**Background**

Our university robotics laboratory plays in the adult-size class of a humanoid football league and studies walking between seasons. We need a soccer humanoid: two legs, two arms with hands, and a head that sees for itself. Students will repair it overnight at tournaments. One robot is built each year.

**Goals**

- 32 driven axes, the number that our motion research asks for.
- Stand on both feet with knees bent 30° without a time limit, and on one foot in that pose for one second.
- Kick a full-size football.
- Hold 0.2 kg in either hand with the arm outstretched.
- Measure the full ground load under each foot, forces and moments.
- Play a ten-minute half on one charge. Batteries must change at half-time without removing a cover.
- Stop all motors from one button while the computer stays on.

**Constraints**

- League class: 1.3 to 1.8 m tall when standing, with no more than two eyes.
- At most 30 kg, so that two people can carry it.
- 26 V nominal supply, to suit our chargers.
- Indoor artificial turf with 30 mm pile. Falls from standing are part of the game.
- During trials it hangs slack from a gantry with two straps.
- Team colour must show on arms, legs and chest.
- Parts and outside work should cost no more than €60,000. Student hours are free.

The university workshop has a composites bench, welding, lathes, a wood shop, printers, mills, sheet-metal tools and an electronics bench. Regional suppliers offer casting, laser cutting, powder printing, injection moulding, gear cutting, surface treatment and circuit boards.

# The design

**What one leg has to carry**

1. **Load cases.** I allow 24.8 kg, which weighs 243 N. Hip, knee and ankle stand 820, 420 and 100 mm up, so the thigh is 400 mm and the shank 320 mm. These cases size the legs:
   - Knee bent 30° on one leg: it stands 92 mm off the hip-to-ankle line, so 243 N × 0.092 m = 22 N m.
   - Weight over the front studs, 122 mm ahead of the ankle: 30 N m.
   - One-leg stance, with the body's centre 103 mm inside the hip: 25 N m in roll.

2. **Sharing out 32 axes.** Each leg has six, each arm four and each hand four. Waist and neck have two each.

**Twelve equal rods for legs and waist**

3. **Screw rods, not gearboxes on the joints.** A 42 mm gearmotor gives 15 N m continuously and weighs about 0.6 kg. Ankle pitch alone would need two, or 1.2 kg at the end of the leg. Two 22 mm gearmotors of 180 g, each driving an 8 × 2 mm ball screw, give 62 N m and work ankle roll too; complete, such a rod comes to an estimated 0.5 kg. After losses I count on 500 N per rod, or 2,000 N for two seconds. The screw is rated at 3,800 N static. Twelve rods share one drive, which serves the cost aim: one set of lathe programs and one kind of spare.

4. **Thrust goes round the motor.** A 7075 can and housing carry it from the upper joint to a double angular-contact bearing, so the gearhead sees only torque. Carbon guide rods steady the nut. At the knee, where the lower end is a ball, a guide rod also holds the nut against turning.

5. **One rod at the knee, on a 38 mm lever.** Its arm is 29 mm at 30° of bend. One-leg standing then takes 22.4 / 0.0294 = 760 N, and two-leg standing 380 N. A 60 mm lever would need about 78 mm of travel over the 95° range, and the rod has 74 mm. Near straight the arm shrinks to 15 mm, which makes the end of a kick fast.

6. **Two rods at ankle, hip and waist.** Together they pitch, opposed they roll. The price is that a joint can't reach the ends of both ranges at once.

| Axis | Needs, N m | Has continuously, N m |
|---|---|---|
| Ankle pitch | 30 | 62; 40 at 45° toes up |
| Hip roll | 25 | 44 near upright |
| Hip pitch, straight leg raised 80° | about 23 | 26 there |
| Waist pitch, 30° forward | about 17 | 55 there |
| Neck tilt | under 1 | 2.5 |

   The last three needs rest on estimated link masses.

7. **Leg rotation.** This axis is vertical, so the robot's weight doesn't turn it when upright, and the 42 mm gearmotor suits it: 15 N m, 22.5 at the peak. It turns a carrier in a crossed-roller bearing. The hip rods pull between carrier and thigh, so their force closes there and the bearing carries only the body.

**Joints for 2,000 N**

8. **Hip and waist share one cross.** It is a 30 mm block with 8 mm hardened pins in needle bearings, between 7075 forks. The bought universal joints still lack a thrust rating, to be had from the supplier: 2,000 N in the rods, over 4,000 N at the ankle.

9. **Carbon tubes between metal ends.** The leg tubes are 36 × 33 mm, and the shank's 221 mm weigh 56 g. Dowels carry twist, so it doesn't rest on a screw's friction. Each rod lug has a 6 mm dowel: 2,000 N / 28 mm² = 71 MPa in shear.

**Feet that feel the turf**

10. **One sensor in the load path.** One 7075 piece with four gauged beams stands between ankle plate and foot, and nothing else bridges them but a slack cable. Each beam has a half bridge on top, for vertical force and tilting moments, and one on its side, for horizontal forces and twist.

11. **Printed feet.** A carbon laminate would be stiffer, but needs a mould for two pieces a year. Sintered PA12 with a 9 mm floor needs none, and the cost aim decides. Four studs reach 9 mm below a rubber sole.

**Trunk, arms and head**

12. **A spine, not a bearing shell.** A load-bearing chest would have to come off for every board repair. A 30 × 30 × 2 mm aluminium tube carries shoulders and back rods, and the clear cover comes off with six screws. Two lifting eyes, 290 mm apart, take the gantry straps.

13. **Bus servos in arms and neck.** Eight bought units give 2.5 N m, 8.4 at the peak, with driver and encoder inside. Developing a drive of our own would cost more. The frames that grip them are milled, as thin bent sheet would fatigue under the arm. The hinge brackets hold a servo from both sides and are bent from 2 mm sheet; the shoulder's carry the arm too, so their fatigue is to be worked out. Upper-arm rotation uses a 22 mm gearmotor inside the tube, and each digit a small linear servo.

14. **Falls.** Four aluminium ribs guard each hip, and a nylon bow and pad the front of the pelvis. PETG covers shins and chest.

**Power and cables**

15. **Two 25.9 V, 4 Ah packs** slide out sideways from a pan behind the chest. The stop button opens the motor rail, while computer and logic stay on. Sixteen controllers sit on four buses, seven on each leg's and one on each arm's; the neck and each arm have a 12 V regulator of their own. Cables cross the joints in free loops with slack for the whole range.

**Making one a year**

- Turned 7075: cans, drive housings, nut holders, plugs, tube ends and arm fittings. Fits that must run true are cut in one chucking. Couplings are 303 stainless.
- Milled 7075: pelvis, forks, cross, carriers, leg blocks, cheeks, lugs, outriggers, ankle plates, sensors, spine foot, waist anchor, shoulder bar and servo frames. Paired bores are reamed in line.
- Laser-cut: 7075 knee plates, 6061 ribs, acetal guide plates, acrylic nut brackets, rubber soles and toe pads.
- Cut and bent 5052: hinge brackets, camera bracket and board carrier. The spine is sawn 6063 tube.
- Sintered PA12: feet, hands, digits, mask, eye rings, arm guards, calf frames, battery pan, bows and groin pad. None needs a mould.
- PETG covers are vacuum-formed over a simple tool. Sleeves are cut cloth, the chest patch PET film.
- 36 circuit boards of five kinds.
- Bought: motors, servos, screws, bearings, universal joints, carbon tubes, cameras, computer and packs.

**Assembly and repair**

1. Fit hip motors, bearings and guards to the pelvis.
2. Add waist cross, spine, shoulder bar, arms and head.
3. Add board carrier, back rods, battery pan, boards and chest cover.
4. Bolt the hip carriers under the pelvis, with the hip rods hanging from them. Build each leg round its bonded tubes, hang it on its cross and screw the hip rods' lower ends to it.
5. Take the cover off again to plug in the leg cables.

Most rods come out with one M6 screw at each end, those of the ankle once the foot is off. The knee rod's lower pin is pressed. Each knee block is reamed with its two plates, and the three are replaced together.

**Check against the brief**

- Height: met, 1,696 mm, or 1,707 mm with the head tipped back, within 1,300 to 1,800 mm.
- Mass: met, 24.8 kg of 30 kg, which leaves 5.2 kg for the heavier parts to come.
- 32 axes, 26 V, two eyes, team colour: met.
- Bent-knee standing: force met by calculation, 380 N per knee rod against 500 N, and 760 N on one leg against 2,000 N. At 60° of bend even two-leg standing exceeds 500 N. Whether the motors stay cool enough in their cans without a time limit is to be tested.
- Kick: to be tested.
- 0.2 kg at arm's length: missed for long holds. The shoulder needs about 5 N m and has 2.5 continuously, 8.4 at the peak; how long it holds is to be tested. Pitch and roll there need servos of at least 6 N m continuous, as the 5 is an estimate. They are heavier and need new frames and a stronger supply than the arm's 15 A regulator.
- Ground load: to be tested, by calibration. Half bridges on top of the beams alone would give four signals, and six forces and moments need six. With those on the sides each foot gives eight: the tops answer to the vertical force and two tilting moments, the sides to two horizontal forces and the twist.
- Ten-minute half: met. 8 Ah last 14 minutes even at the full 30 A of the motor rail with the computer on.
- Battery change: to be tested. The packs slide out without a cover coming off, but their plugs lie on the inner side, reached through a 21 mm gap in front of the pack. They are in parallel, so both must go in equally charged. Unequal ones could catch fire, so a transistor in each pack's line lets current only out, and the motor rail stays open, until the supply board finds both within 0.1 V. Every stop sets this back, so the stop button must be pressed before a pack is drawn.
- Stop button: met, as every motor draws on the rail that it opens. There are no brakes, so the robot sinks unless the gantry holds it. At a stop the controllers, whose logic stays on, short the motor windings to slow this; how it comes down is to be tested on the gantry, after the lifting eyes are changed.
- Gantry: missed. Two eyes of 40 kg each hold only the robot's still weight. The jerk of a caught fall is to be tested first, with a dummy of the robot's weight. A slack strap at least doubles the weight, to 50 kg, and one eye may take it all: both must be larger, sized with the shoulder bar for that jerk.
- Turf grip and falls: to be tested. So is bending of the thigh tube when its rods peak together. A fall on the back lands on the battery pan, where a 2.5 mm wall and 4 mm seats shield the lithium packs: a guard is to be sized, and falls tried with dummy packs.
- Cost: not costed. Equal rods, bought servos and mould-free feet serve it, but parts and outside work must be priced against the €60,000 before release.
- Overnight repair: to be timed. Bonding shuts in a leg tube's M8 screws, so spares must be bonded beforehand, from thigh head to knee block and from shank block to ankle joint.

The ball screws are open to turf dust and each needs a gaiter, and a broken leg tube means replacing its bonded ends too.

The model that follows has neither the stronger shoulder servos nor the larger lifting eyes with their bar nor the gaiters nor the battery guard yet, and its release waits for all four.

design.py (build123d, millimetres) builds the pieces and their assembly, and ends with product, the parts list, where each made piece names the folder of its shop programs. Part 1 of 4:

FILE: design.py
"""Links are drawn as if it stood: x to its right, y forward, z up from the soles."""

import functools
import math
from contextlib import contextmanager

from build123d import *


# ---------------------------------------------------------------- skeleton
HIP_X, HIP_Z = 103, 820
THIGH, SHANK, ANKLE_Z = 400, 320, 100
WAIST_Y, WAIST_Z = 3, 923
SPINE_Y = -40  # the plane of spine, shoulders and neck
SHOULDER_Z, UPPER_ARM, FOREARM = 1452, 283, 235
BACK = 128
LYING = Pos(0, 860, BACK) * Rot(90, 0, 0)
SIDES = {"right": 1, "left": -1}

# Two rods share pitch and roll, so a hip, an ankle or the waist can't reach the ends of both at once
AXES = {
    "hip rotation": ((-15, 30), (0, 0)),
    "hip pitch": ((-30, 80), (0, 0)),
    "hip roll": ((-20, 30), (0, 0)),
    "knee": ((-5, 90), (8, 8)),
    "ankle pitch": ((-20, 45), (8, 8)),
    "ankle roll": ((-20, 20), (0, 0)),
    "waist pitch": ((-10, 30), (0, 0)),
    "waist roll": ((-15, 15), (0, 0)),
    "shoulder pitch": ((-60, 170), (-3, -5)),
    "shoulder roll": ((-5, 95), (3, 4)),
    "arm rotation": ((-135, 135), (110, -10)),
    "elbow": ((-15, 110), (-7, 8)),
    "thumb": ((0, 80), (28, 10)),
    "index": ((0, 80), (8, 20)),
    "middle": ((0, 80), (22, 25)),
    "little": ((0, 80), (36, 30)),
    "neck pan": ((-90, 90), (11, 11)),
    "neck tilt": ((-30, 45), (25, 25)),
}
HAND_TURN = (-73, 12)  # each hand is set on its tube by its clamp (right, left)

# ---------------------------------------------------------------- fits and threads
PITCH = {2: 0.4, 2.5: 0.45, 3: 0.5, 4: 0.7, 5: 0.8, 6: 1, 8: 1.25}
CLEAR = {2: 2.4, 2.5: 2.9, 3: 3.4, 4: 4.5, 5: 5.5, 6: 6.6, 8: 9}
CAP_HEAD = {2: (3.8, 1.5), 2.5: (4.5, 2), 3: (5.5, 2.5), 4: (7, 3), 5: (8.5, 4), 6: (10, 5), 8: (13, 6)}  # ISO 4762: head, key
LEAD_IN, EDGE_BREAK = 0.5, 0.4
PRESS, SLIP = 0.02, 0.1  # a dowel's hole is reamed this much under, and the one that it slips into drilled this much over
GLUE = 0.2  # on diameter
PLAY = 0.05
LOCK_WASHERS, LOCK_WASHER_T = {3: (7, 3.4), 4: (7.6, 4.4)}, 1.8  # wedge lock pairs: outside, bore
WASHER = (9, 4.3, 0.8)  # ISO 7089 M4

# ---------------------------------------------------------------- screw rod; depths count down from its upper joint
YOKE_D, YOKE_L, YOKE_THROAT, YOKE_GAP, YOKE_EAR, YOKE_BALL = 16, 18, 10.5, 11, 7, 12
STUD, STUD_L = [(6, 6), (4.6, 1.5)], YOKE_L - YOKE_THROAT  # M6 with its relief
MOTOR_D, MOTOR_L, MOTOR_SHAFT, MOTOR_PCD = 22, 74, 4, 17  # GP 22 gearhead face: 3 x M2 on 17, pilot 14
MOTOR_START, MOTOR_SLOT = 60, 3  # the first screw's angle; each screw's slot runs in toward the axis
MOTOR_FACE, SET_SCREW_AT, BEARING_AT, BEARING_L = 98, 108, 119, 15
SET_SCREW_DEEP, LOCK_SCREW_DEEP, SHAFT_FLAT = 5, 13, 0.5  # under the top of the coupling
STROKE, OVERRUN, NUT_TOP, NUT_L, NUT_NOSE = 74, 1, 136, 15, 7  # past its stroke the nut meets the bearing or the stop screw
SCREW_D, SCREW_LEAD = 8, 2
CAN_OUTSIDE = STUD + [(29, 88)]
CAN_BORE = [(0, 11), (25, 76.5), (26, 8)]  # M26 x 1 at the mouth
CAN_VENTS = (14, 38, 62)
HOUSING_OUTSIDE = [(26, 6), (24.4, 2), (26, 5), (30, 26)]
BEARING_SEAT = 23.99  # M7 for a 24 bearing
HOUSING_BORE = [(14, 3), (21.5, 18), (BEARING_SEAT, BEARING_L), (25.2, 1.3), (BEARING_SEAT, 1.7)]  # groove for a DIN 472 circlip
COUPLING_OUTSIDE = [(12, 16)]
COUPLING_BORE = [(4.02, 7.5), (5.2, 2), (6, 6.5)]  # M6 x 0.75: it is the bearing's lock nut too
GUIDE_AT, GUIDE_T, GUIDE_R, GUIDE_D, GUIDE_L = 106, 5, 20, 8, 137
GUIDE_SLOT = (11.4, 8.4)  # lets the nut twist 4 degrees, as the two universal joints ask
HOLDER_OUTSIDE = [(30, 3), (20, 9), (15 - GLUE, 12)]
HOLDER_BORE = [(14, 7.5), (13, 2), (10, 14.5)]  # M14 x 1 for the nut's nose
BRACKET_T = 8
PUSH_TUBE = (18, 15, 72)
PLUG_COLLAR, PLUG_FLANGE = 4, 36
PLUG_BORE = [(10, 12.9), (0, 10.6)]
ROD_SHORTEST = NUT_TOP + NUT_L + 12 + PUSH_TUBE[2] + PLUG_COLLAR + YOKE_L
ROD_END_L = 30

# ---------------------------------------------------------------- legs
LEG_TUBE, TUBE_DOWEL = (36, 33), 11
SHANK_DOWEL, SHANK_DOWEL_L, SHANK_DOWEL_PCD, SHANK_DOWEL_TURN = 3, 10, 15, 30  # pairs of them carry the shank's twist; turned in the block, to leave a wall
TUBE_END_OUTSIDE = [(LEG_TUBE[1] - GLUE, 25), (42, 4)]
TUBE_END_BORE = [(28, 22), (CLEAR[8], 7)]
CROSS, CROSS_PIN, NEEDLE_D, NEEDLE_SEAT = 30, 8, 12, 11.97  # HK0810 in an R7 bore
FORK_GAP, FORK_EAR, FORK_W, FORK_THROAT, FORK_BASE = CROSS + 2.1, 10, 26, 30, 10
FORK_HOLES = (18, 14)
FORK_END = FORK_THROAT + FORK_BASE
HIP_LEVER = (44, -38, -15)  # the hip rods' upper joints, from the hip's centre
HIP_LUG_Y, HIP_LUG_Z = -66, -291
YAW_D, YAW_BORE, YAW_W, YAW_INNER_PCD, YAW_OUTER_PCD = 70, 20, 12, 28, 57  # RU42 crossed roller bearing
YAW_MOTOR_D, YAW_MOTOR_L, YAW_MOTOR_PCD, YAW_PILOT, YAW_SHAFT = 42, 92, 35, 28, 12  # 42 mm gearhead face: 4 x M4 on 35
KEY, KEYWAY = (7.5, 3.98), (7.8, 4.06)  # DIN 6885, a 4 h9 key in a D10 way: from the axis, wide
THIGH_HEAD_W, THIGH_HEAD_Y, THIGH_HEAD_END = 40, (-18, 20), -170
KNEE_ROD_TOP, KNEE_ARM_W = (0, -60, -122), 18
OUTRIGGER_X, OUTRIGGER_Y, OUTRIGGER_Z, OUTRIGGER_SCREWS = 100, (-5, 45), (-58, -30), (28, -51)
KNEE_BOX, KNEE_BOX_L, KNEE_PLATE_T, KNEE_R = 50.2, 128, 5, 14
KNEE_BLOCK, KNEE_BLOCK_SCREWS, FIT_HOLE = (38, 14), 24, 6.02  # for shoulder screws, reamed through plate and block together
KNEE_LEVER = (0, -9.5, -36.8)  # 38 from the knee's axis: the arm runs from 12 to 38
ENCODER_SCREWS = [(-7, 16), (7, 16)]
CHEEK_GAP, CHEEK_T, CHEEK_END = 20, 14, -66
SHANK_BLOCK, SHANK_BLOCK_SCREWS = (32, 14), 20
LUG, LUG_HOLE, LUG_SCREWS, LUG_DOWEL = (20, 28, 12), 12, 18, 6
ANKLE_ROD_TOP = (CHEEK_GAP / 2 + CHEEK_T + LUG_HOLE, -42, -46)
ANKLE_ROD_FOOT = (ANKLE_ROD_TOP[0], -62, -5)
ANKLE_JOINT_D, ANKLE_JOINT_L = 22, 25
CALF_R, CALF_Y, GUARD_T = 77, -12, 1.8
GUARD_Z, GUARD_ROUND, GUARD_NECK, SLEEVE_Z, CLOTH = (-240, -38), 38, 110.9, (-218, -82), 0.5
CALF_FORMERS, GUARD_SCREW_ANGLE = (-230, -76), 62
CALF_BOARDS, CALF_BOARD_Y = (-108, -146, -184), 28

# ---------------------------------------------------------------- foot, from the sole up
PLATE_Z, PLATE_T = 58, 10
COLLAR_D, COLLAR_T, COLLAR_PCD = 30, 3, 23.5
SENSOR_D, SENSOR_BORE, SENSOR_Z, SENSOR_T, SENSOR_HUB, SENSOR_BEAM = 82, 60, 44, 12, 22, 6
SENSOR_PCD, SENSOR_HUB_SCREWS, GAUGE_R = 71, 15, 12.95
SIDE_GAUGE_R = 15.3  # clear of the fillet at the hub
SOLE_Z, SOLE_T, FOOT_FLOOR, FOOT_WALL, HEEL_TOP = 9, 3, 9, 3, 52
FOOT_OUTLINE = [(0, -78), (32, -69), (48, -38), (49, 5), (54, 55), (66, 112), (63, 160), (44, 197), (0, 212)]
INSTEP = [(45, 52, 101), (82, 60, 80), (122, 66, 60)]  # y, half width, top
CLEATS = [(75, 122), (-75, 122), (56, -40), (-56, -40)]
TOE_PAD_Y, TOE_PAD_T = 96, 6

# ---------------------------------------------------------------- pelvis, from the hip axes up
PELVIS_Z, PELVIS_T, PELVIS_X, PELVIS_Y = FORK_END + 1, 22, 147, 44
WAIST_ROD_FOOT = (45, -68, PELVIS_Z + PELVIS_T + YOKE_L)
RIB_T, RIB_GAP, RIB_TIES, RIB_EYE = 5, 10, 64, (-22, 84)
BOW_PATH = [(167, -8, 88), (166, 44, 83), (140, 82, 69), (88, 104, 47), (44, 110, 24)]
BOW_BAND, PAD_Y, PAD_SCREWS = (28, 6), 104, 24
PAD_FLANGE, PAD_SLEEVE = 8, (6, 4.3)  # steel sleeves take the screws' preload off the nylon

# ---------------------------------------------------------------- trunk
SPINE, SPINE_WALL, SPINE_Z = 30, 2, (1003, 1464)
SPINE_PLUG = SPINE - 2 * SPINE_WALL - GLUE
SPINE_SCREWS = (1018, 1042, 1422, 1438)
PEG_D, PEG_L, PEG_Z = 22, 460, 1115
WAIST_ROD_TOP, SLEEVE_D = (45, -78, 1181), 8
ANCHOR_T, ANCHOR_FOOT, ANCHOR_SCREWS = 12, (SPINE, 8, 72), (14, 60)
CARRIER_Y, SHEET, BEND_R = SPINE_Y + SPINE / 2, 2, 2
CARRIER_Z, CARRIER_FLANGE, FLANGE_L = (1006, 1446), 22, 400
COVER_Z, COVER_HALF, COVER_FLARE, COVER_DRAFT, COVER_T = (1008, 1453), 100, 9, 4, 1.65
COVER_CORNER, COVER_EDGE, COVER_CREST, COVER_CROWN = 34, 24, (72, 1340), (3000, 750)
COVER_SCREWS, COVER_SCREW_Y = (30, 205, 375), 13
NECK_ARCH, BUTTON_D, BUTTON_AT = (107.9, 6), 20, (-28, 1424)  # the arch: across, and its centre over the carrier
PATCH, PATCH_Z = (54, 98), 1343
BOARD_T, CONTROLLER, CONTROLLER_HOLES = 1.6, (60, 34), [(-26.5, -13.5), (26.5, 13.5)]
STANDOFF_L, CLINCH_HOLE, STACK_GAP = 12, 4.2, 7.5
CABLE_WAYS, GROMMET = [(98, 1148), (92, 1294), (56, 1422)], (25, 19, 31)  # hole, bore, flange
BELLY_BOARDS = [(x, z, turn) for x, turn in ((53, 180), (-53, 0)) for z in (1030, 1068, 1106, 1144)]
CHEST_BOARDS = [(108, 1380, 90), (-108, 1380, 90)]
COMCON, COMCON_Z, COMCON_HOLES = (130, 84), 1218, (120, 74)
JACK_PEGS = (10.6, 11.43, 3.25)  # RJ45 socket: behind the edge, apart, across
COMPUTER, COMPUTER_AT, VESA = (111, 114, 60), (12, 1335), 75
PAN_HALF, PAN_Z, PAN_WALL, PAN_SCREWS = 135, (1272, 1444), 2.5, (254, 156)
BATTERY, BATTERY_X, STRAP = (44, 140, 60), 96, (20, 1)
POWER_BOARD, POWER_HOLES, POWER_POST = (110, 90), (100, 80), 6
STOP_AT, PAN_WINDOW = (0, -92), (142, 82)
REGULATOR, REGULATOR_HOLES, REGULATOR_AT = (43, 32), [(-19.4, 13.7), (19.4, -13.7)], (40, 65)
REGULATORS = SIDES | {"neck": 0}  # the neck has the same module as the arms
# Plugs, as x and y on each board
CONTROLLER_PLUGS = {"bus": (-30, 0), "drive": (30, 0)}
COMCON_PLUGS = {"logic inlet": (-65, -26), "right fingers": (-65, 2), "right servos": (-65, 22), "left fingers": (65, -26), "left servos": (65, -8), "ethernet": (65, 18), "neck servos": (-54, 42)}
POWER_PLUGS = {"right pack": (-47, 20), "left pack": (47, 20), "right leg": (-49, -8), "left leg": (49, -8), "right arm": (-18, 39), "left arm": (18, 39), "logic": (-22, -38), "computer": (8, -39), "stop": (30, -39), "neck": (42, -30)}
COMPUTER_PLUGS = {"computer inlet": (55.5, 10, 14), "computer ethernet": (55.5, -20, 14), "right usb": (-22, 57, 22), "left usb": (46, 57, 22), "inertial usb": (30, 57, 36), "right radio": (-10, 57, 36), "left radio": (38, 57, 44)}
FOOT_PLUG, GAUGE_PAD, SIDE_GAUGE_PAD = (0, 24), (12, 12), (16, -7)
FOOT_BOARD_D, FOOT_BOARD_HOLES = 52, 42
BAR_X, BAR_W, BAR_T, BAR_END_T, EYE_BOLT_X = 185, 42, 12, 8, 145
BAR_TOP = SPINE_Z[1] + BAR_T

# ---------------------------------------------------------------- servos, arms and head
SERVO_W, SERVO_T, SERVO_NOSE, SERVO_TAIL = 40, 42, 14.5, 50.6  # MX-106 case
HORN_D, HORN_FACE, HORN_PCD = 28, 25, 22
SERVO_SIDE, SERVO_ROWS, SERVO_END = 17.3, (4, -18, -40), 47.9
FRAME_L, FRAME_HOLES, FRAME_REACH, FRAME_LEG = 32, 22, 10.2, 14
FRAME_BASE, FRAME_WALL, FRAME_ROOT, FRAME_CORNER = 4.5, 3, 1.5, 3
HINGE_REACH, HORN_SPACER = 32, 17
ROLL_DROP = -(SERVO_ROWS[1] + SERVO_ROWS[2]) / 2
ARM_TUBE, FOREARM_TUBE, CAP_T, CAP_BORE = (30, 28), (25, 23), 7, 10
ARM_MOTOR_L, ARM_MOTOR_SHAFT, ARM_BEARING_W = 92, 6, BEARING_L / 3
SOCKET_SPIGOT = 15
SOCKET_OUTSIDE = [(ARM_TUBE[1] - GLUE, SOCKET_SPIGOT), (ARM_TUBE[0], 13)]
SOCKET_BORE = [(25, SOCKET_SPIGOT), (26, 8), (26.2, 5)]  # M26 x 1 for the drive's housing
ARM_SHAFT_OUTSIDE = [(13, 11), (15.01, 3.9), (14.3, 1.1), (15.01, BEARING_L), (17, 15), (HORN_D, CAP_T)]  # k5 seat, groove for a DIN 471 circlip
ARM_SHAFT_BORE = [(ARM_MOTOR_SHAFT + 0.02, 9), (5.8, 3), (0, 34 + CAP_T)]
ARM_GUARD_Z, ARM_GUARD_R, ARM_GUARD_T = (-216, -50), (35, 46), 1.6
HAND_ROWS = [(22, -21, 21, 21), (4, -23, 23, 21), (-18, -36, 38, 22), (-42, -43, 54, 22), (-70, -44, 48, 21), (-92, -43, 43, 20), (-108, -37, 39, 15)]  # z, y from, y to, half thickness
DIGITS = {"thumb": (50, -58, 48), "index": (28, -102, 14), "middle": (0, -104, 4), "little": (-29, -98, -2)}  # y, z, splay
HAND_SCREWS = [(-17, 11), (32, -24), (-33, -32), (37, -78)]  # the first draws the wrist's collar shut
FINGER_L, THUMB_L, DIGIT_W = 88, 84, 14
DIGIT_LEVER, DIGIT_BACK, DIGIT_PIN, DIGIT_SERVO = (-7.7, -6.4), 50, 3, (58, 43)
FACE_ROWS = [  # z, half width, y of the rim, y of the front, hollow under the brow, rise of the nose
    (-37, 5, 47, 51, 0, 0), (-34, 21, 46, 65, 0, 0), (-25, 42, 41, 76, 0, 0), (-10, 59, 34, 81, 0, 0), (8, 71, 27, 82, 0, 0),
    (30, 78, 22, 81, 0, 3), (52, 82, 20, 80, 3, 11), (76, 83, 21, 78, 8, 2), (98, 79, 27, 78, 4, 1),
    (116, 68, 34, 77, 0, 1), (131, 49, 41, 73, 0, 0), (139, 27, 46, 64, 0, 0), (142, 6, 47, 52, 0, 0),
]
FACE_WALL, FACE_FRONT = 2.5, 95
EYE_X, EYE_Y, EYE_Z, EYE_RING, LENS_D = 44, 65, 78, 35, 21
FOREHEAD_Z, FOREHEAD_BOSS = 119, 35
MOUTH = (40, 14, 2, 8)  # half width, z of its corners, of the lower and of the upper lip
CAMERA, CAMERA_SCREWS = 29, 20
HEAD_PLATE_Y, HEAD_PLATE_W, HEAD_PLATE_TOP, HEAD_FOOT_W = 24, 122, 126, 56
FACE_SCREWS, AERIALS, AERIAL_L = [(-20, 98), (20, 98)], [(42, 110, -40), (-42, 110, 155)], 66
IMU_Z, IMU_HOLES = 90, [(9, 0), (-9, 0)]

UP, DOWN = (0, 0, 1), (0, 0, -1)
ON = (Align.CENTER, Align.CENTER, Align.MIN)
UNDER = (Align.CENTER, Align.CENTER, Align.MAX)


# ================================================================ features
def stepped(steps, top=0.0, inside=False):
    """Radius and height of each corner of turned steps (diameter, length), from the top down, with lead-in chamfers."""
    sign, points, z = -1 if inside else 1, [], top
    sizes = [sign * d for d, _ in steps]
    for k, (d, length) in enumerate(steps):
        above, below = (d > 0 and all(sizes[k] > other + 2.5 * LEAD_IN for other in others) for others in (sizes[:k], sizes[k + 1:]))
        r, edge = d / 2, d / 2 - sign * LEAD_IN
        points += [(edge, z), (r, z - LEAD_IN)] if above else [(r, z)]
        z = round(z - length, 3)
        points += [(r, z + LEAD_IN), (edge, z)] if below else [(r, z)]
    return points


def half_section(outside, bore=None, top=0.0):
    inner = stepped(bore or [(0, sum(length for _, length in outside))], top, inside=True)
    with BuildSketch(Plane.XZ) as section:
        Polygon(*inner, *stepped(outside, top)[::-1], align=None)
    return section.sketch


def outline(points, radius=0, plane=Plane.XY):
    """A polygon with rounded corners; a third number gives a corner its own radius."""
    with BuildSketch(plane) as shape:
        flat = [p[:2] for p in points]
        clockwise = sum(a[0] * b[1] - b[0] * a[1] for a, b in zip(flat, flat[1:] + flat[:1])) < 0
        Polygon(*(flat[::-1] if clockwise else flat), align=None)
        for p in points:
            if r := p[2] if len(p) > 2 else radius:
                fillet(shape.vertices().sort_by_distance((p[0], p[1], 0))[0], r)
    return shape.sketch


def both_sides(half):
    return half + [(-p[0], *p[1:]) for p in half[::-1] if p[0]]


def facing(point, normal):
    return Location(Plane(point, z_dir=normal))


def bore(d, depth, start=0.0):
    """A round hole, down from each current location."""
    add(Solid.make_cylinder(d / 2, depth + start, Plane.XY.offset(-depth)), mode=Mode.SUBTRACT)


def seat(d, depth):
    """A reamed or bored hole with its lead-in."""
    bore(d, depth)
    add(Solid.make_cone(d / 2, d / 2 + EDGE_BREAK, EDGE_BREAK, Plane.XY.offset(-EDGE_BREAK)), mode=Mode.SUBTRACT)


def tapped(m, depth):
    """A blind tapped hole with its run-out."""
    bore(m, depth)
    bore(round(m - PITCH[m], 2), depth + 3 * PITCH[m])


def circle_points(pcd, count, start=0):
    return [(pcd / 2 * math.cos(a), pcd / 2 * math.sin(a)) for a in (math.radians(start + 360 * k / count) for k in range(count))]


def grid_points(a, b):
    return [(x * a / 2, y * b / 2) for x in (1, -1) for y in (1, -1)]


HORN_HOLES = circle_points(HORN_PCD, 4, 45)


# ================================================================ screw rod
def make_motor_can():
    """Carries the rod's thrust round the motor; z = 0 is the seat of the upper joint."""
    with BuildPart() as can:
        revolve(half_section(CAN_OUTSIDE, CAN_BORE, top=STUD_L), Axis.Z)
        with Locations(*[facing((15, 0, -z), (1, 0, 0)) for z in CAN_VENTS]):  # cooling air and the leads
            bore(12, 30)
    return can.part


def make_drive_housing():
    """Joins a 22 mm gearmotor to its bearing, in the screw rods and in the upper arms."""
    with BuildPart() as housing:
        revolve(half_section(HOUSING_OUTSIDE, HOUSING_BORE), Axis.Z)
        with BuildSketch():  # the motor's screw holes open into the pilot, as a skin between them would bulge
            with PolarLocations(MOTOR_PCD / 2 - MOTOR_SLOT / 2, 3, MOTOR_START):
                SlotCenterToCenter(MOTOR_SLOT, CLEAR[2])
        extrude(amount=-HOUSING_BORE[0][1], mode=Mode.SUBTRACT)
        with Locations(facing((15, 0, MOTOR_FACE - SET_SCREW_AT), (1, 0, 0))):  # reaches the set screw
            bore(3.4, 6)
    return housing.part


def coupling_screws():
    """The mouths of its set screws: one on the motor shaft's flat, one on the ball screw."""
    r = COUPLING_OUTSIDE[0][0] / 2
    return [facing((r, 0, -SET_SCREW_DEEP), (1, 0, 0)), facing((-r, 0, -LOCK_SCREW_DEEP), (-1, 0, 0))]


def make_coupling():
    with BuildPart() as coupling:
        revolve(half_section(COUPLING_OUTSIDE, COUPLING_BORE), Axis.Z)
        with Locations(*coupling_screws()):
            bore(3, COUPLING_OUTSIDE[0][0] / 2)
    return coupling.part


def guide_outline(rods, hub, ear):
    right = [(hub * 0.55, hub), (GUIDE_R + ear, ear * 0.7), (GUIDE_R + ear, -ear * 0.7), (hub * 0.55, -hub)]
    left = [(-x, y) for x, y in right[::-1]] if rods == 2 else [(-hub * 0.42, -hub), (-hub, -hub * 0.42), (-hub, hub * 0.42), (-hub * 0.42, hub)]
    return outline(right + left, 3)


def guide_plate(rods):
    with BuildPart() as plate:
        extrude(guide_outline(rods, 16, 7), GUIDE_T)
        Hole(HOUSING_OUTSIDE[2][0] / 2 + 0.15)
        with BuildSketch():
            with Locations(*circle_points(2 * GUIDE_R, rods)):
                SlotOverall(*GUIDE_SLOT, rotation=90)
        extrude(amount=GUIDE_T, mode=Mode.SUBTRACT)
    return plate.part


def nut_bracket(rods):
    with BuildPart() as bracket:
        extrude(guide_outline(rods, 15, 7), BRACKET_T)
        Hole(HOLDER_OUTSIDE[1][0] / 2 + 0.15)
        with Locations(*circle_points(2 * GUIDE_R, rods)):
            Hole(GUIDE_D / 2 + 0.15)
    return bracket.part


def make_guide_plate():
    return guide_plate(1)


def make_twin_guide_plate():
    return guide_plate(2)


def make_nut_bracket():
    return nut_bracket(1)


def make_twin_nut_bracket():
    return nut_bracket(2)


def make_nut_holder():
    with BuildPart() as holder:
        revolve(half_section(HOLDER_OUTSIDE, HOLDER_BORE), Axis.Z)
    return holder.part


def plug_outside(collar):
    return [(PUSH_TUBE[1] - GLUE, 12), (collar, PLUG_COLLAR), *STUD[::-1]]


def make_rod_plug():
    with BuildPart() as plug:
        revolve(half_section(plug_outside(PUSH_TUBE[0]), PLUG_BORE, top=12), Axis.Z)
    return plug.part


def make_flanged_rod_plug():
    with BuildPart() as plug:
        revolve(half_section(plug_outside(PLUG_FLANGE), PLUG_BORE, top=12), Axis.Z)
        with Locations(*circle_points(29, 6)):  # for a pin spanner
            bore(2.9, PLUG_COLLAR)
    return plug.part


def make_rod_lug():
    """Its face x = 0 bears on a knee plate or cheek; a rod's joint stands on z = 0."""
    length, width, thick = LUG
    with BuildPart() as lug:
        extrude(outline([(0, -width / 2, 0), (length, -width / 2), (length, width / 2), (0, width / 2, 0)], 1), -thick)
        with Locations((LUG_HOLE, 0)):
            bore(CLEAR[6], thick)
        with Locations(*[facing((length, s * LUG_SCREWS / 2, -thick / 2), (1, 0, 0)) for s in (1, -1)]):
            bore(CLEAR[4], length)
        with Locations(facing((0, 0, -thick / 2), (-1, 0, 0))):  # the dowel takes the rod's thrust
            bore(FIT_HOLE, 6)
    return lug.part


# ================================================================ hip and waist joints
def make_joint_cross():
    with BuildPart() as cross:
        Box(CROSS, CROSS, CROSS)
        fillet(cross.edges().filter_by(Axis.Z), 4)
        with Locations(facing((CROSS / 2, 0, 0), (1, 0, 0)), facing((0, CROSS / 2, 0), (0, 1, 0))):
            bore(CROSS_PIN - PRESS, CROSS)
        chamfer(cross.edges().filter_by(GeomType.CIRCLE).filter_by(lambda e: e.radius < CROSS_PIN / 2), EDGE_BREAK)
    return cross.part


def fork_ears():
    """Two ears that hang from the fork's throat, round about the pins' axis x."""
    with BuildPart() as ears:
        with BuildSketch(Plane.YZ):
            Circle(FORK_W / 2)
            Rectangle(FORK_W, FORK_THROAT, align=(Align.CENTER, Align.MIN))
            Circle(NEEDLE_SEAT / 2, mode=Mode.SUBTRACT)
        extrude(amount=FORK_GAP / 2 + FORK_EAR, both=True)
        chamfer(ears.edges().filter_by(GeomType.CIRCLE).filter_by(lambda e: e.radius < FORK_W / 3), EDGE_BREAK)
        Box(FORK_GAP, 2 * FORK_W, 3 * FORK_THROAT, mode=Mode.SUBTRACT)
    return ears.part


def make_joint_fork():
    with BuildPart() as fork:
        add(fork_ears())
        with Locations((0, 0, FORK_THROAT)):
            Box(FORK_GAP + 2 * FORK_EAR, FORK_W, FORK_BASE, align=ON)
        with Locations(*[facing((x, y, FORK_THROAT), DOWN) for x, y in grid_points(*FORK_HOLES)]):
            bore(CLEAR[4], FORK_BASE)
            bore(8, 4.5)
    return fork.part


def make_hip_carrier():
    """Turns under the pelvis: the upper fork of the hip, and the lever of both hip rods."""
    x, y, z = HIP_LEVER
    ear, post = FORK_GAP / 2 + FORK_EAR, (8, 10)
    with BuildPart() as carrier:
        add(fork_ears())
        plate = both_sides([(ear, 20, 5), (ear, 0, 12), (x + post[0], y + post[1], 0), (x + post[0], y - post[1], 4)])  # a wide web to each post
        extrude(outline(plate, plane=Plane.XY.offset(FORK_THROAT)), FORK_BASE)
        with BuildSketch(Plane.XY.offset(FORK_THROAT)):
            with Locations((x, y), (-x, y)):
                RectangleRounded(2 * post[0], 2 * post[1], 4)
        extrude(amount=z + YOKE_L - FORK_THROAT)
        with Locations((0, 0, FORK_END)):
            Cylinder(19, PELVIS_Z - FORK_END, align=ON)  # bears on the inner ring only
            Cylinder(YAW_BORE / 2 - 0.01, YAW_W, align=ON)
        chamfer(carrier.faces().sort_by(Axis.Z)[-1].edges(), EDGE_BREAK)
        with Locations((0, 0, FORK_END + YAW_W)):
            seat(YAW_SHAFT + 0.02, YAW_W + FORK_BASE)
            Box(*KEYWAY, YAW_W + FORK_BASE, align=(Align.MIN, Align.CENTER, Align.MAX), mode=Mode.SUBTRACT)  # keyway
        with Locations(*[facing((a, b, FORK_THROAT), DOWN) for a, b in circle_points(YAW_INNER_PCD, 6, 30)]):
            bore(CLEAR[3], FORK_BASE + 1)
            bore(6, 3.5)
        with Locations((x, y, FORK_END), (-x, y, FORK_END)):
            bore(CLEAR[6], FORK_END)
            bore(10.5, 8)
    return carrier.part


def make_pelvis():
    """z = 0 is its underside."""
    rod_x, rod_y, _ = WAIST_ROD_FOOT
    with BuildPart() as pelvis:
        edge = [(PELVIS_X, PELVIS_Y, 4), (PELVIS_X, -PELVIS_Y, 4), (rod_x + 26, -PELVIS_Y, 12), (rod_x + 10, rod_y - 12, 8)]
        extrude(outline(both_sides(edge)), PELVIS_T)
        with BuildSketch():
            with Locations((47, 4), (-47, 4)):
                RectangleRounded(28, 58, 8)
            with Locations((0, -44)):
                RectangleRounded(62, 48, 8)
        extrude(amount=PELVIS_T, mode=Mode.SUBTRACT)
        with BuildSketch(Plane.XZ.offset(-PELVIS_Y)):
            with Locations((58, PELVIS_T / 2), (-58, PELVIS_T / 2)):
                SlotOverall(56, 12)
        extrude(amount=4, mode=Mode.SUBTRACT)
        for side in (1, -1):
            with Locations(Pos(side * HIP_X, 0) * Rot(180, 0, 0)):
                seat(YAW_D, YAW_W)
                bore(46, YAW_W + 5)
                bore(YAW_PILOT + 0.02, PELVIS_T)
                with Locations(*circle_points(YAW_OUTER_PCD, 6)):
                    bore(3, PELVIS_T)
                with Locations(*circle_points(YAW_MOTOR_PCD, 4, 45)):
                    bore(CLEAR[4], PELVIS_T)
            with Locations(facing((side * rod_x, rod_y, 0), DOWN)):
                bore(CLEAR[6], PELVIS_T)
                bore(11, PELVIS_T - LUG[2])
            with Locations((side * (HIP_X - HIP_LEVER[0]), HIP_LEVER[1], PELVIS_T)):  # reaches the inner hip rod's screw
                bore(11, PELVIS_T)
            with Locations(*[facing((side * PELVIS_X, s * RIB_TIES / 2, PELVIS_T / 2), (side, 0, 0)) for s in (1, -1)]):
                tapped(5, 12)
            with Locations(facing((side * PAD_SCREWS / 2, PELVIS_Y, PELVIS_T / 2), (0, 1, 0))):
                tapped(4, 10)
        with Locations(*[(x, WAIST_Y + y, PELVIS_T) for x, y in grid_points(*FORK_HOLES)]):
            tapped(4, 10)
    return pelvis.part


def hip_rib(edge, windows=()):
    """Flat; x is the robot's forward and y its up, from the hip's centre."""
    with BuildPart() as rib:
        extrude(outline(edge), RIB_T)
        for window in windows:
            extrude(outline(window, 5), RIB_T, mode=Mode.SUBTRACT)
        with Locations(*[(s * RIB_TIES / 2, PELVIS_Z + PELVIS_T / 2) for s in (1, -1)], RIB_EYE):
            Hole(CLEAR[5] / 2)
    return rib.part


def make_hip_rib():
    return hip_rib([(44, 42, 6), (38, 78, 40), (-38, 101, 18), (-46, 42, 6), (-21, 42, 4), (-22, 74, 7), (20, 63, 10), (22, 42, 4)])


def make_outer_hip_rib():
    return hip_rib([(44, 42, 6), (38, 78, 40), (-40, 101, 18), (-54, 20, 60), (-50, -30, 8), (-30, -30, 8), (-22, 42, 16)], [[(-21, 54), (24, 54), (-21, 76)]])


def hip_bow(side):
    """Half of the bow that guards the pelvis in a fall; the origin is between the hips."""
    wide, thick = BOW_BAND
    path = Edge.make_spline([Vector(side * x, y, z) for x, y, z in BOW_PATH], tangents=[(0, 1, 0), (-side, 0, -0.5)])
    eye_x = PELVIS_X + 2 * RIB_GAP + RIB_T - RIB_GAP / 2
    with BuildPart() as bow:
        for k in range(9):
            along = path % (k / 8)
            with BuildSketch(Plane(path @ (k / 8), x_dir=Vector(UP) - along * along.Z, z_dir=along)):
                RectangleRounded(wide, thick, 2)
        loft()
        with BuildSketch(Plane.YZ.offset(side * eye_x)):
            with Locations((RIB_EYE[0] + 9, RIB_EYE[1] + 4)):
                RectangleRounded(36, wide + 6, 9)
            with Locations(RIB_EYE):
                Circle(CLEAR[5] / 2, mode=Mode.SUBTRACT)
        extrude(amount=RIB_GAP / 2, both=True)
        with Locations((side * 36, PAD_Y + 5, 20)):
            Box(26, 10, wide + 14)
        with Locations(facing((side * 33, PAD_Y + 10, 18), (0, 1, 0))):
            bore(CLEAR[4], 10)
    return bow.part


def make_right_hip_bow():
    return hip_bow(1)


def make_left_hip_bow():
    return hip_bow(-1)


def make_groin_pad():
    screw_z = PELVIS_Z + PELVIS_T / 2
    with BuildPart() as pad:
        extrude(outline(both_sides([(48, 38), (48, 0), (24, -52)]), 10, Plane.XZ.offset(-PAD_Y)), 7)
        stalk = [(PELVIS_Y, screw_z + 10, 0), (PELVIS_Y + PAD_FLANGE, screw_z + 10, 2), (PELVIS_Y + PAD_FLANGE, 36, 5), (PAD_Y - 5, 20, 0), (PAD_Y - 5, 6, 0), (PELVIS_Y, 26, 6)]
        extrude(outline(stalk, plane=Plane.YZ), 22, both=True)
        with Locations(*[facing((s * PAD_SCREWS / 2, PELVIS_Y + PAD_FLANGE, screw_z), (0, 1, 0)) for s in (1, -1)]):
            bore(PAD_SLEEVE[0] - 2 * PLAY, PAD_FLANGE)
        with Locations(*[facing((s * 33, PAD_Y, 18), (0, 1, 0)) for s in (1, -1)]):
            bore(5, 7)  # M4 inserts
    return pad.part


# ================================================================ thigh, knee and shank
def tube_seat():
    """Takes a tube end: M8 in the middle, and a dowel."""
    bore(8, 14)
    with Locations((0, TUBE_DOWEL)):
        seat(4 - PRESS, 9)


def shank_dowel_holes(fit, turn=0):
    with Locations(*circle_points(SHANK_DOWEL_PCD, 2, turn)):
        seat(SHANK_DOWEL + fit, SHANK_DOWEL_L / 2 + 1)


def make_tube_end():
    with BuildPart() as end:
        revolve(half_section(TUBE_END_OUTSIDE, TUBE_END_BORE, top=29), Axis.Z)
        with Locations((0, TUBE_DOWEL, 7)):
            bore(4 + SLIP, 7)
        with Locations(*[(x, y, 7) for x, y in circle_points(SHANK_DOWEL_PCD, 2)]):
            bore(SHANK_DOWEL + SLIP, 7)
    return end.part


def make_thigh_head():
    """The origin is the hip's centre."""
    (back, front), (_, rod_y, rod_z) = THIGH_HEAD_Y, KNEE_ROD_TOP
    lug = rod_z + YOKE_L
    with BuildPart() as head:
        extrude(outline([(back, -FORK_END), (front, -FORK_END), (front, THIGH_HEAD_END), (back, THIGH_HEAD_END)], 1, Plane.YZ), THIGH_HEAD_W / 2, both=True)
        arm = [(back + 3, lug + 44, 0), (back, lug + 44, 0), (back, lug + 30, 6), (rod_y + 14, lug + LUG[2], 20), (rod_y - 9, lug + LUG[2], 3), (rod_y - 9, lug, 1)]
        arm += [(rod_y + 20, lug, 12), (back, lug - 14, 6), (back, lug - 28, 0), (back + 3, lug - 28, 0)]
        extrude(outline(arm, plane=Plane.YZ), KNEE_ARM_W / 2, both=True)
        extrude(outline([(back + 6, -62), (front - 6, -62), (front - 6, THIGH_HEAD_END + 14), (back + 6, THIGH_HEAD_END + 14)], 6, Plane.YZ), THIGH_HEAD_W, both=True, mode=Mode.SUBTRACT)
        with Locations(facing((0, front, -138), (0, 1, 0))):
            bore(18, 7)
        with Locations(*[(x, y, -FORK_END) for y, x in grid_points(*FORK_HOLES)]):
            tapped(4, 10)
        with Locations(*[facing((s * OUTRIGGER_SCREWS[0] / 2, front, OUTRIGGER_SCREWS[1]), (0, 1, 0)) for s in (1, -1)]):
            tapped(4, 9)
        with Locations((0, rod_y, lug + LUG[2])):
            bore(CLEAR[6], LUG[2])
        with Locations(Pos(0, 0, THIGH_HEAD_END) * Rot(0, 180, 0)):
            tube_seat()
    return head.part


def hip_outrigger(side):
    """The frame that stands out from the top of the thigh; the origin is the hip's centre."""
    (back, front), (low, high), face, inner = OUTRIGGER_Y, OUTRIGGER_Z, THIGH_HEAD_Y[1], THIGH_HEAD_W / 2
    turned = lambda points: [(side * p[0], *p[1:]) for p in points]
    with BuildPart() as frame:
        edge = [(-inner, face, 1), (inner + 4.5, face, 4.5), (inner + 4.5, back, 2), (OUTRIGGER_X, back, 3), (OUTRIGGER_X, front, 3), (-inner, front, 3)]
        extrude(outline(turned(edge), plane=Plane.XY.offset(low)), high - low)
        for near, far in ((inner + 9, 58), (62, OUTRIGGER_X - 4)):
            extrude(outline(turned([(near, back + 4), (far, back + 4), (far, front - 4), (near, front - 4)]), 4.5, Plane.XY.offset(low)), high - low, mode=Mode.SUBTRACT)
        relief = [(-inner - 9, 0, 0), (inner + 4.5, 0, 0), (inner + 4.5, front - 5, 4.5), (-inner - 9, front - 5, 0)]
        extrude(outline(turned(relief), plane=Plane.XY.offset(-FORK_END - 1)), 20, mode=Mode.SUBTRACT)  # clears the fork
        with Locations(*[facing((s * OUTRIGGER_SCREWS[0] / 2, front, OUTRIGGER_SCREWS[1]), (0, 1, 0)) for s in (1, -1)]):
            bore(CLEAR[4], front - face)
            bore(8, front - face - 8)
    return frame.part


def make_right_outrigger():
    return hip_outrigger(1)


def make_left_outrigger():
    return hip_outrigger(-1)


def make_knee_plate():
    """Flat; x is the robot's forward and y its up, from the knee's axis."""
    lug_z = THIGH + HIP_LUG_Z - YOKE_L - LUG[2] / 2
    half = KNEE_BLOCK[0] / 2
    with BuildPart() as plate:
        edge = [(KNEE_R, -KNEE_R, KNEE_R - 0.5), (KNEE_R, 30, 40), (half, 70, 40), (half, KNEE_BOX_L, 2), (-half - 4, KNEE_BOX_L, 6), (HIP_LUG_Y - 15, lug_z + 9, 6), (HIP_LUG_Y - 15, lug_z - 8, 4), (-48, lug_z - 8, 20), (-KNEE_R, 58, 12), (-KNEE_R, -KNEE_R, KNEE_R - 0.5)]
        extrude(outline(edge), KNEE_PLATE_T)
        extrude(outline([(-46, lug_z + 2), (-12, lug_z - 12), (-12, lug_z + 20)], 6), KNEE_PLATE_T, mode=Mode.SUBTRACT)
        Hole(5)  # bush
        with Locations(*[(s * KNEE_BLOCK_SCREWS / 2, KNEE_BOX_L - KNEE_BLOCK[1] / 2) for s in (1, -1)]):
            Hole(FIT_HOLE / 2)
        with Locations((HIP_LUG_Y, lug_z)):
            Hole((LUG_DOWEL - PRESS) / 2)
        with Locations(*[(HIP_LUG_Y + s * LUG_SCREWS / 2, lug_z) for s in (1, -1)]):
            Hole(4 / 2)
        with Locations(*ENCODER_SCREWS):
            Hole(2.5 / 2)
    return plate.part


def make_knee_block():
    """Joins the two knee plates and takes a tube end on z = 0."""
    half, (depth, thick) = KNEE_BOX / 2, KNEE_BLOCK
    with BuildPart() as block:
        extrude(outline(both_sides([(half, depth / 2), (half, -depth / 2)]), 1), -thick)
        tube_seat()
        with Locations(*[facing((s * half, y * KNEE_BLOCK_SCREWS / 2, -thick / 2), (s, 0, 0)) for s in (1, -1) for y in (1, -1)]):
            bore(FIT_HOLE, 6)
            tapped(5, 16.5)
    return block.part


def make_shank_block():
    depth, thick = SHANK_BLOCK
    with BuildPart() as block:
        extrude(outline(both_sides([(CHEEK_GAP / 2, depth / 2), (CHEEK_GAP / 2, -depth / 2)]), 1), -thick)
        bore(8, thick)
        shank_dowel_holes(-PRESS, SHANK_DOWEL_TURN)
        with Locations(*[facing((CHEEK_GAP / 2, y * SHANK_BLOCK_SCREWS / 2, -thick / 2), (1, 0, 0)) for y in (1, -1)]):
            bore(CLEAR[6], CHEEK_GAP)
    return block.part


def make_shank_cheek():
    """Flat; x is the robot's forward and y its up, from the knee's axis."""
    _, rod_y, rod_z = ANKLE_ROD_TOP
    lug_z, half = rod_z + YOKE_L + LUG[2] / 2, SHANK_BLOCK[0] / 2 + 1
    with BuildPart() as cheek:
        edge = [(half, half, half - 0.5), (half, CHEEK_END, 1), (-half, CHEEK_END, 1), (-half, lug_z - 11, 8), (rod_y - 14, lug_z - 6, 3), (rod_y - 14, lug_z + 6, 3), (-half, lug_z + 10, 8), (-half, half, half - 0.5)]
        extrude(outline(edge), CHEEK_T)
        Hole((CROSS_PIN - PRESS) / 2)
        with Locations(KNEE_LEVER[1:]):
            Hole((6 - PRESS) / 2)
        with Locations(*[(s * SHANK_BLOCK_SCREWS / 2, CHEEK_END + SHANK_BLOCK[1] / 2) for s in (1, -1)]):
            Hole(CLEAR[6] / 2)
        with Locations((rod_y, lug_z)):
            Hole((LUG_DOWEL - PRESS) / 2)
        with Locations(*[(rod_y + s * LUG_SCREWS / 2, lug_z) for s in (1, -1)]):
            Hole(4 / 2)
    return cheek.part


def guard_screws():
    return [Pos(0, CALF_Y, z) * Rot(0, 0, s * GUARD_SCREW_ANGLE) * facing((0, CALF_R, 0), (0, 1, 0)) for z in CALF_FORMERS for s in (1, -1)]


def make_calf_frame():
    """Bonded on the shank's tube; carries three controllers and the shin guard. The origin is the knee."""
    low, high = CALF_FORMERS
    r, tube = CALF_R - GUARD_T - 0.1, LEG_TUBE[0] / 2
    with BuildPart() as frame:
        with Locations((0, tube + 2, (low + high) / 2)):
            Box(CONTROLLER[0] + 2, 3, high - low)
        for z in CALF_FORMERS:
            with BuildSketch(Plane.XY.offset(z)):
                with Locations((0, CALF_Y)):
                    Circle(r)
                    Circle(r - 9, mode=Mode.SUBTRACT)
                    Rectangle(2 * r, r, align=(Align.CENTER, Align.MIN), mode=Mode.INTERSECT)
                with Locations((0, tube + 2)):
                    Rectangle(2 * r - 20, 5)
                Rectangle(6, r + CALF_Y - 4, align=(Align.CENTER, Align.MIN))  # takes a kick on the shin
                Circle(tube + 3.5)
            extrude(amount=5, both=True)
        with Locations((0, 0, high + 5)):
            bore(LEG_TUBE[0] + GLUE, high - low + 10)
        posts = [facing((x, CALF_BOARD_Y + 4, z + y), (0, 1, 0)) for z in CALF_BOARDS for x, y in [(-x, y) for x, y in CONTROLLER_HOLES]]
        with Locations(*posts):
            Cylinder(3.5, CALF_BOARD_Y + 2 - tube, align=UNDER)
            bore(3.5, 7)  # M2.5 inserts
        with Locations(*[place * Pos(0, 0, -GUARD_T) for place in guard_screws()]):
            bore(2.3, 10)
    return frame.part


def shin_form(inset, past=0):
    """The shin guard's face, inset from its outside; it lies along z and bulges toward +y."""
    (low, high), r = GUARD_Z, CALF_R - inset
    top = high + 3 - inset
    section = outline([(0, low - 5 * past, 0), (r, low - past, 0), (r, top, GUARD_ROUND - inset), (0, top, 0)], plane=Plane.XZ)
    with BuildPart() as form:
        revolve(section, Axis.Z, 180)
    return form.part


def make_shin_guard():
    with BuildPart() as guard:
        add(shin_form(0))
        add(shin_form(GUARD_T, 1), mode=Mode.SUBTRACT)
        with Locations((0, 0, GUARD_Z[1])):  # cut square to the dome, which leaves no sharp rim
            bore(GUARD_NECK, 10, start=5)
        split(bisect_by=Plane.XZ.offset(-6), keep=Keep.BOTTOM)
        with Locations(*[Pos(0, -CALF_Y) * place for place in guard_screws()]):
            bore(CLEAR[3], 4, start=1)
    return guard.part


def make_calf_sleeve():
    with BuildPart() as cloth:
        Cylinder(CALF_R + GLUE / 2 + CLOTH, SLEEVE_Z[1] - SLEEVE_Z[0], align=ON)
        Hole(CALF_R + GLUE / 2)
    return cloth.part


# ================================================================ foot
def make_ankle_plate():
    """z = 0 is its underside; the ankle's joint stands over the origin."""
    x, y, z = ANKLE_ROD_FOOT
    main, rod = ANKLE_Z - ANKLE_JOINT_L - PLATE_Z, ANKLE_Z + z - YOKE_L - PLATE_Z
    with BuildPart() as plate:
        extrude(outline(both_sides([(12, 20), (23, 1), (x + 20, y - 6), (x + 12, y - 16)]), 1), PLATE_T)
        extrude(outline(both_sides([(11, 19), (21, 1), (11, -19)]), 1), main)
        with Locations((x, y), (-x, y)):
            Cylinder(COLLAR_D / 2, rod, align=ON)
        for side in (1, -1):
            with Locations(facing((side * x, y, 0), DOWN)):
                bore(CLEAR[6], rod)
                bore(11, rod - LUG[2])
            with Locations(*[(side * x + a, y + b, rod) for a, b in circle_points(COLLAR_PCD, 3, 90)]):
                tapped(2.5, 6)
        with Locations((0, 0, main)):
            shank_dowel_holes(SLIP, 90)
        with Locations(facing((0, 0, 0), DOWN)):
            bore(CLEAR[8], main)
            bore(13.5, 9)
            with Locations(*grid_points(SENSOR_HUB_SCREWS, SENSOR_HUB_SCREWS)):
                tapped(4, 9)
    return plate.part


COLLAR_OUTSIDE, COLLAR_BORE = [(COLLAR_D, COLLAR_T)], [(YOKE_D + PLAY, COLLAR_T)]


def make_joint_collar():
    """Centres a rod's joint on the ankle plate."""
    with BuildPart() as collar:
        revolve(half_section(COLLAR_OUTSIDE, COLLAR_BORE), Axis.Z)
        with Locations(*circle_points(COLLAR_PCD, 3, 90)):
            bore(CLEAR[2.5], COLLAR_T)
    return collar.part


def make_force_sensor():
    """Four beams in a cross, each ending in a thin membrane of the rim."""
    with BuildPart() as sensor:
        with BuildSketch() as plan:
            Circle(SENSOR_D / 2)
            Circle(SENSOR_BORE / 2, mode=Mode.SUBTRACT)
            Rectangle(SENSOR_HUB, SENSOR_HUB)
            Rectangle(SENSOR_BORE + 2, SENSOR_BEAM)
            Rectangle(SENSOR_BEAM, SENSOR_BORE + 2)
            fillet(plan.vertices().filter_by(lambda v: 5 < math.hypot(v.X, v.Y) < SENSOR_BORE / 2 + 1 and v.X * v.Y != 0), 2.1)
            with PolarLocations(SENSOR_BORE / 2 + 3.7, 4):
                SlotOverall(24, 4.4, rotation=90, mode=Mode.SUBTRACT)
        extrude(amount=SENSOR_T)
        with BuildSketch():
            RectangleRounded(SENSOR_HUB, SENSOR_HUB, 2.1)
        extrude(amount=PLATE_Z - SENSOR_Z)
        with Locations(*grid_points(SENSOR_HUB_SCREWS, SENSOR_HUB_SCREWS)):
            Hole(CLEAR[4] / 2)
        with Locations(*circle_points(SENSOR_PCD, 4, 45)):
            Hole(4 / 2)
    return sensor.part


def footprint(inset=0.0, z=0.0, lugs=False):
    points = [(x - math.copysign(inset, x) * (x != 0) * min(abs(x) / 48, 1), y + inset * (y < -60) - inset * (y > 190)) for x, y in both_sides(FOOT_OUTLINE)]
    with BuildSketch(Plane.XY.offset(z)) as plan:
        with BuildLine():
            Spline(*points, periodic=True)
        make_face()
        if lugs:
            for x, y in CLEATS:
                with Locations((x - math.copysign(7, x), y)):
                    SlotOverall(32, 18)
    return plan.sketch


def instep(inset):
    floor = SOLE_Z + SOLE_T + 1
    with BuildPart() as arch:
        for k, (y, half, top) in enumerate(INSTEP):
            with BuildSketch(Plane.XZ.offset(-y - inset * (k - 1))):
                with BuildLine():
                    w, h = half - inset - 0.5, top - inset
                    band = Spline(*both_sides([(w * across, floor + (h - floor) * up) for across, up in ((1, 0), (0.99, 0.25), (0.92, 0.55), (0.6, 0.9), (0, 1))]))
                    Line(band @ 1, band @ 0)
                make_face()
        loft()
    return arch.part


def make_foot():
    """A sandal: sole, heel cup, instep band and the sensor's seat."""
    base = SOLE_Z + SOLE_T
    with BuildPart() as cup:
        extrude(footprint(1, base + 1), HEEL_TOP - base)
        extrude(footprint(1 + FOOT_WALL, base), HEEL_TOP, mode=Mode.SUBTRACT)
        rim = [(-90, HEEL_TOP, 0), (-30, HEEL_TOP, 60), (20, SENSOR_Z, 40), (56, SENSOR_Z, 0), (56, 0, 0), (220, 0, 0), (220, 90, 0), (-90, 90, 0)]
        extrude(outline(rim, plane=Plane.YZ), 90, both=True, mode=Mode.SUBTRACT)
    with BuildPart() as band:
        add(instep(0))
        add(instep(FOOT_WALL), mode=Mode.SUBTRACT)
    with BuildPart() as foot:
        extrude(footprint(0, base, lugs=True), FOOT_FLOOR)
        add(cup.part)
        add(band.part)
        with Locations((0, 0, base + 1)):
            Cylinder(SENSOR_D / 2, SENSOR_Z - base - 1, align=ON)
        with Locations((0, 0, SENSOR_Z)):
            bore(SENSOR_BORE + 2, SENSOR_Z - base - FOOT_FLOOR)
        with Locations(*[(x, y, base + FOOT_FLOOR + 3) for x, y in circle_points(FOOT_BOARD_HOLES, 2)]):
            Cylinder(3, 4, align=UNDER)
            bore(1.7, 8)
        with Locations(*[facing((x, y, base), DOWN) for x, y in circle_points(SENSOR_PCD, 4, 45)]):
            bore(CLEAR[4], SENSOR_Z)
            bore(8, SENSOR_Z - base - 15)
        with Locations(*[(x, y, base + FOOT_FLOOR) for x, y in CLEATS]):
            bore(CLEAR[5], FOOT_FLOOR)
        with Locations(facing((0, SENSOR_D / 2, 30), (0, 1, 0))):  # the sensor's cable
            bore(8, 14, start=1)
    return foot.part


def make_sole():
    with BuildPart() as sole:
        extrude(footprint(1), SOLE_T)
        with Locations(*CLEATS):
            Hole(9)
        with Locations(*circle_points(SENSOR_PCD, 4, 45)):  # reaches the foot's screws
            Hole(4.5)
    return sole.part


def make_toe_pad():
    with BuildPart() as pad:
        extrude(footprint(FOOT_WALL + 3), TOE_PAD_T)
        split(bisect_by=Plane.XZ.offset(-TOE_PAD_Y), keep=Keep.BOTTOM)
    return pad.part


# ================================================================ trunk
def make_spine_foot():
    """z = 0 is the face on the waist's upper fork."""
    floor, half = WAIST_Z + FORK_END, SPINE_PLUG / 2
    y, ledge, front = SPINE_Y - WAIST_Y, SPINE_Z[0] - floor, FORK_GAP / 2 + FORK_EAR
    with BuildPart() as foot:
        edge = [(front, 0, 1), (front, 22, 20), (4, ledge, 10), (y + half, ledge, 0), (y + half, ledge + 50, 2), (y - half, ledge + 50, 2), (y - half, ledge - 8, 10), (-front, 0, 4)]
        extrude(outline(edge, plane=Plane.YZ), half, both=True)
        with BuildSketch(Plane.YZ):
            with Locations((-12, ledge - 15)):
                SlotOverall(40, 13)
            with Locations((y + half, ledge + 4.5)):
                Circle(4.5)  # lets the spine stand on the ledge
        extrude(amount=half, both=True, mode=Mode.SUBTRACT)
        with Locations(*[facing((a, b, 0), DOWN) for b, a in grid_points(*FORK_HOLES)]):
            tapped(4, 10)
        with Locations(*[facing((0, y + half, z - floor), (0, 1, 0)) for z in SPINE_SCREWS[:2]]):
            bore(4, SPINE_PLUG)
    return foot.part


ANCHOR_Z = WAIST_ROD_TOP[2] + YOKE_L + ANCHOR_T / 2

ANCHOR_HOLES = [(x, ANCHOR_Z + z) for x, z in grid_points(*ANCHOR_SCREWS)]


def make_spine():
    low, high = SPINE_Z
    with BuildPart() as spine:
        with BuildSketch():
            Rectangle(SPINE, SPINE)
            Rectangle(SPINE - 2 * SPINE_WALL, SPINE - 2 * SPINE_WALL, mode=Mode.SUBTRACT)
        extrude(amount=high - low)
        with Locations(*[facing((0, SPINE / 2, z - low), (0, 1, 0)) for z in SPINE_SCREWS]):
            bore(CLEAR[4], SPINE)
        with Locations(*[facing((x, SPINE / 2, z - low), (0, 1, 0)) for x, z in ANCHOR_HOLES]):
            bore(CLEAR[5], SPINE)
            bore(SLEEVE_D + 0.1, SPINE / 2)  # sleeves keep the tube from being crushed
        with Locations(facing((SPINE / 2, 0, PEG_Z - low), (1, 0, 0))):
            bore(PEG_D + 0.03, SPINE)
    return spine.part


def make_waist_anchor():
    """A cross-arm for both back rods on a long foot, whose face y = 0 bears on the back of the spine."""
    x, y = WAIST_ROD_TOP[0], WAIST_ROD_TOP[1] - SPINE_Y + SPINE / 2
    with BuildPart() as anchor:
        extrude(outline(both_sides([(SPINE / 2 + 3, 0, 2), (x + 10, y + 8, 6), (x + 10, y - 10, 6)])), ANCHOR_T / 2, both=True)
        with Locations((x, y), (-x, y)):
            Hole(CLEAR[6] / 2)
        Box(*ANCHOR_FOOT, align=(Align.CENTER, Align.MAX, Align.CENTER))
        with Locations(*[facing((a, 0, b), (0, 1, 0)) for a, b in grid_points(*ANCHOR_SCREWS)]):
            bore(5, ANCHOR_FOOT[1])
    return anchor.part


def make_shoulder_bar():
    """z = 0 is its top, on which the neck stands."""
    drop, half = BAR_TOP - SHOULDER_Z - SERVO_ROWS[2] + 8, SPINE_PLUG / 2
    with BuildPart() as bar:
        edge = [(BAR_X, 0, 2), (BAR_X, -drop, 2), (BAR_X - BAR_END_T, -drop, 2), (BAR_X - BAR_END_T, -BAR_T - 16, 8), (BAR_X - BAR_END_T - 14, -BAR_T, 8)]
        extrude(outline(both_sides(edge), plane=Plane.XZ), BAR_W / 2, both=True)
        extrude(outline(both_sides([(half, -BAR_T, 0), (half, -BAR_T - 52, 2)]), plane=Plane.XZ), half, both=True)
        with Locations(*[Pos(s * half, 0, -BAR_T - 5.5) * Rot(90, 0, 0) for s in (1, -1)]):
            Cylinder(5.5, BAR_W, mode=Mode.SUBTRACT)  # lets the bar lie on the spine
        with Locations(*[facing((0, half, z - BAR_TOP), (0, 1, 0)) for z in SPINE_SCREWS[2:]]):
            bore(4, SPINE_PLUG)
        with Locations(*[(s * SERVO_SIDE, y) for s in (1, -1) for y in SERVO_ROWS[:2]]):
            bore(CLEAR[2.5], BAR_T)
        with Locations((EYE_BOLT_X, 0), (-EYE_BOLT_X, 0)):
            bore(5, BAR_T)
        with Locations(*[facing((side * BAR_X, s * SERVO_SIDE, SHOULDER_Z - BAR_TOP + z), (side, 0, 0)) for side in (1, -1) for s in (1, -1) for z in SERVO_ROWS[1:]]):
            bore(CLEAR[2.5], BAR_END_T)
    return bar.part


# The carrier lies flat in its own frame: x to the robot's left, y its up, z forward from the carrier's back.
CHEST = Location(Plane((0, CARRIER_Y, 0), x_dir=(-1, 0, 0), z_dir=(0, 1, 0)))


def on_chest(x, z, height=0.0, turn=0):
    return Pos(-x, z, height) * Rot(0, 0, turn)


def controller_holes(place):
    return [place * Pos(x, y) for x, y in CONTROLLER_HOLES]


def standoff_places():
    comcon = [on_chest(x, COMCON_Z + y) for x, y in grid_points(*COMCON_HOLES)]
    return [hole for x, z, turn in BELLY_BOARDS + CHEST_BOARDS for hole in controller_holes(on_chest(x, z, 0, turn))] + comcon


def side_wall(side):
    """On the cover's inner face at its rim: x leaves the wall, y runs up along it, z lies in it."""
    foot = Pos(side * (COVER_HALF - COVER_T / math.cos(math.radians(COVER_FLARE))), COVER_Z[0]) * Rot(0, 0, -side * COVER_FLARE)
    return foot * Rot(0, -side * COVER_DRAFT, 0)


def cover_screws():
    return [side_wall(side) * facing((side * COVER_T, along, COVER_SCREW_Y), (side, 0, 0)) for side in (1, -1) for along in COVER_SCREWS]


def flange_line(side):
    """Where the carrier's flat ends and its bend starts: x outward for the flange on the robot's left, y along the bend."""
    lean = math.radians(COVER_DRAFT)
    setback = (BEND_R + SHEET) * (1 + math.sin(lean)) / math.cos(lean) + 0.1
    return side_wall(side) * Rot(0, side * COVER_DRAFT, 0) * Pos(-side * setback, 0)


def carrier_edge():
    ends = [(flange_line(1) * Pos(x, y)).position for x, y in ((0, 0), (0, FLANGE_L), (-22, FLANGE_L + 10))]
    return both_sides([(16, CARRIER_Z[0]), *[(p.X, p.Y) for p in ends], (ends[2].X - 4, CARRIER_Z[1])])


def carrier_holes():
    """Place and diameter of each hole in the carrier's flat."""
    holes = [(place, CLINCH_HOLE) for place in standoff_places()]
    holes += [(on_chest(0, z), CLEAR[4]) for z in SPINE_SCREWS] + [(on_chest(x, z), CLEAR[5]) for x, z in ANCHOR_HOLES]
    holes += [(on_chest(COMPUTER_AT[0] + x, COMPUTER_AT[1] + y), CLEAR[3]) for x, y in grid_points(VESA, VESA)]
    holes += [(on_chest(x, sum(PAN_Z) / 2 + y), CLEAR[3]) for x, y in grid_points(*PAN_SCREWS)]
    return holes + [(on_chest(x, z), GROMMET[0]) for x, z in both_sides(CABLE_WAYS)]


def make_board_carrier():
    with BuildPart() as carrier:
        extrude(outline(carrier_edge()), SHEET)
        for side in (1, -1):
            start = Plane(flange_line(side))
            with BuildSketch(Plane(start.origin, x_dir=start.x_dir * side, z_dir=start.y_dir * -side)):
                with BuildLine():
                    bend = CenterArc((0, BEND_R + SHEET), BEND_R + SHEET / 2, -90, 90 + COVER_DRAFT)
                    PolarLine(bend @ 1, CARRIER_FLANGE - BEND_R - SHEET, 90 + COVER_DRAFT)
                trace(line_width=SHEET)
            extrude(amount=FLANGE_L, dir=start.y_dir)
        for place, d in carrier_holes():
            with Locations(place * Pos(0, 0, SHEET)):
                bore(d, SHEET)
        with Locations(*cover_screws()):
            bore(CLINCH_HOLE, COVER_T + SHEET + 1)
    return carrier.part
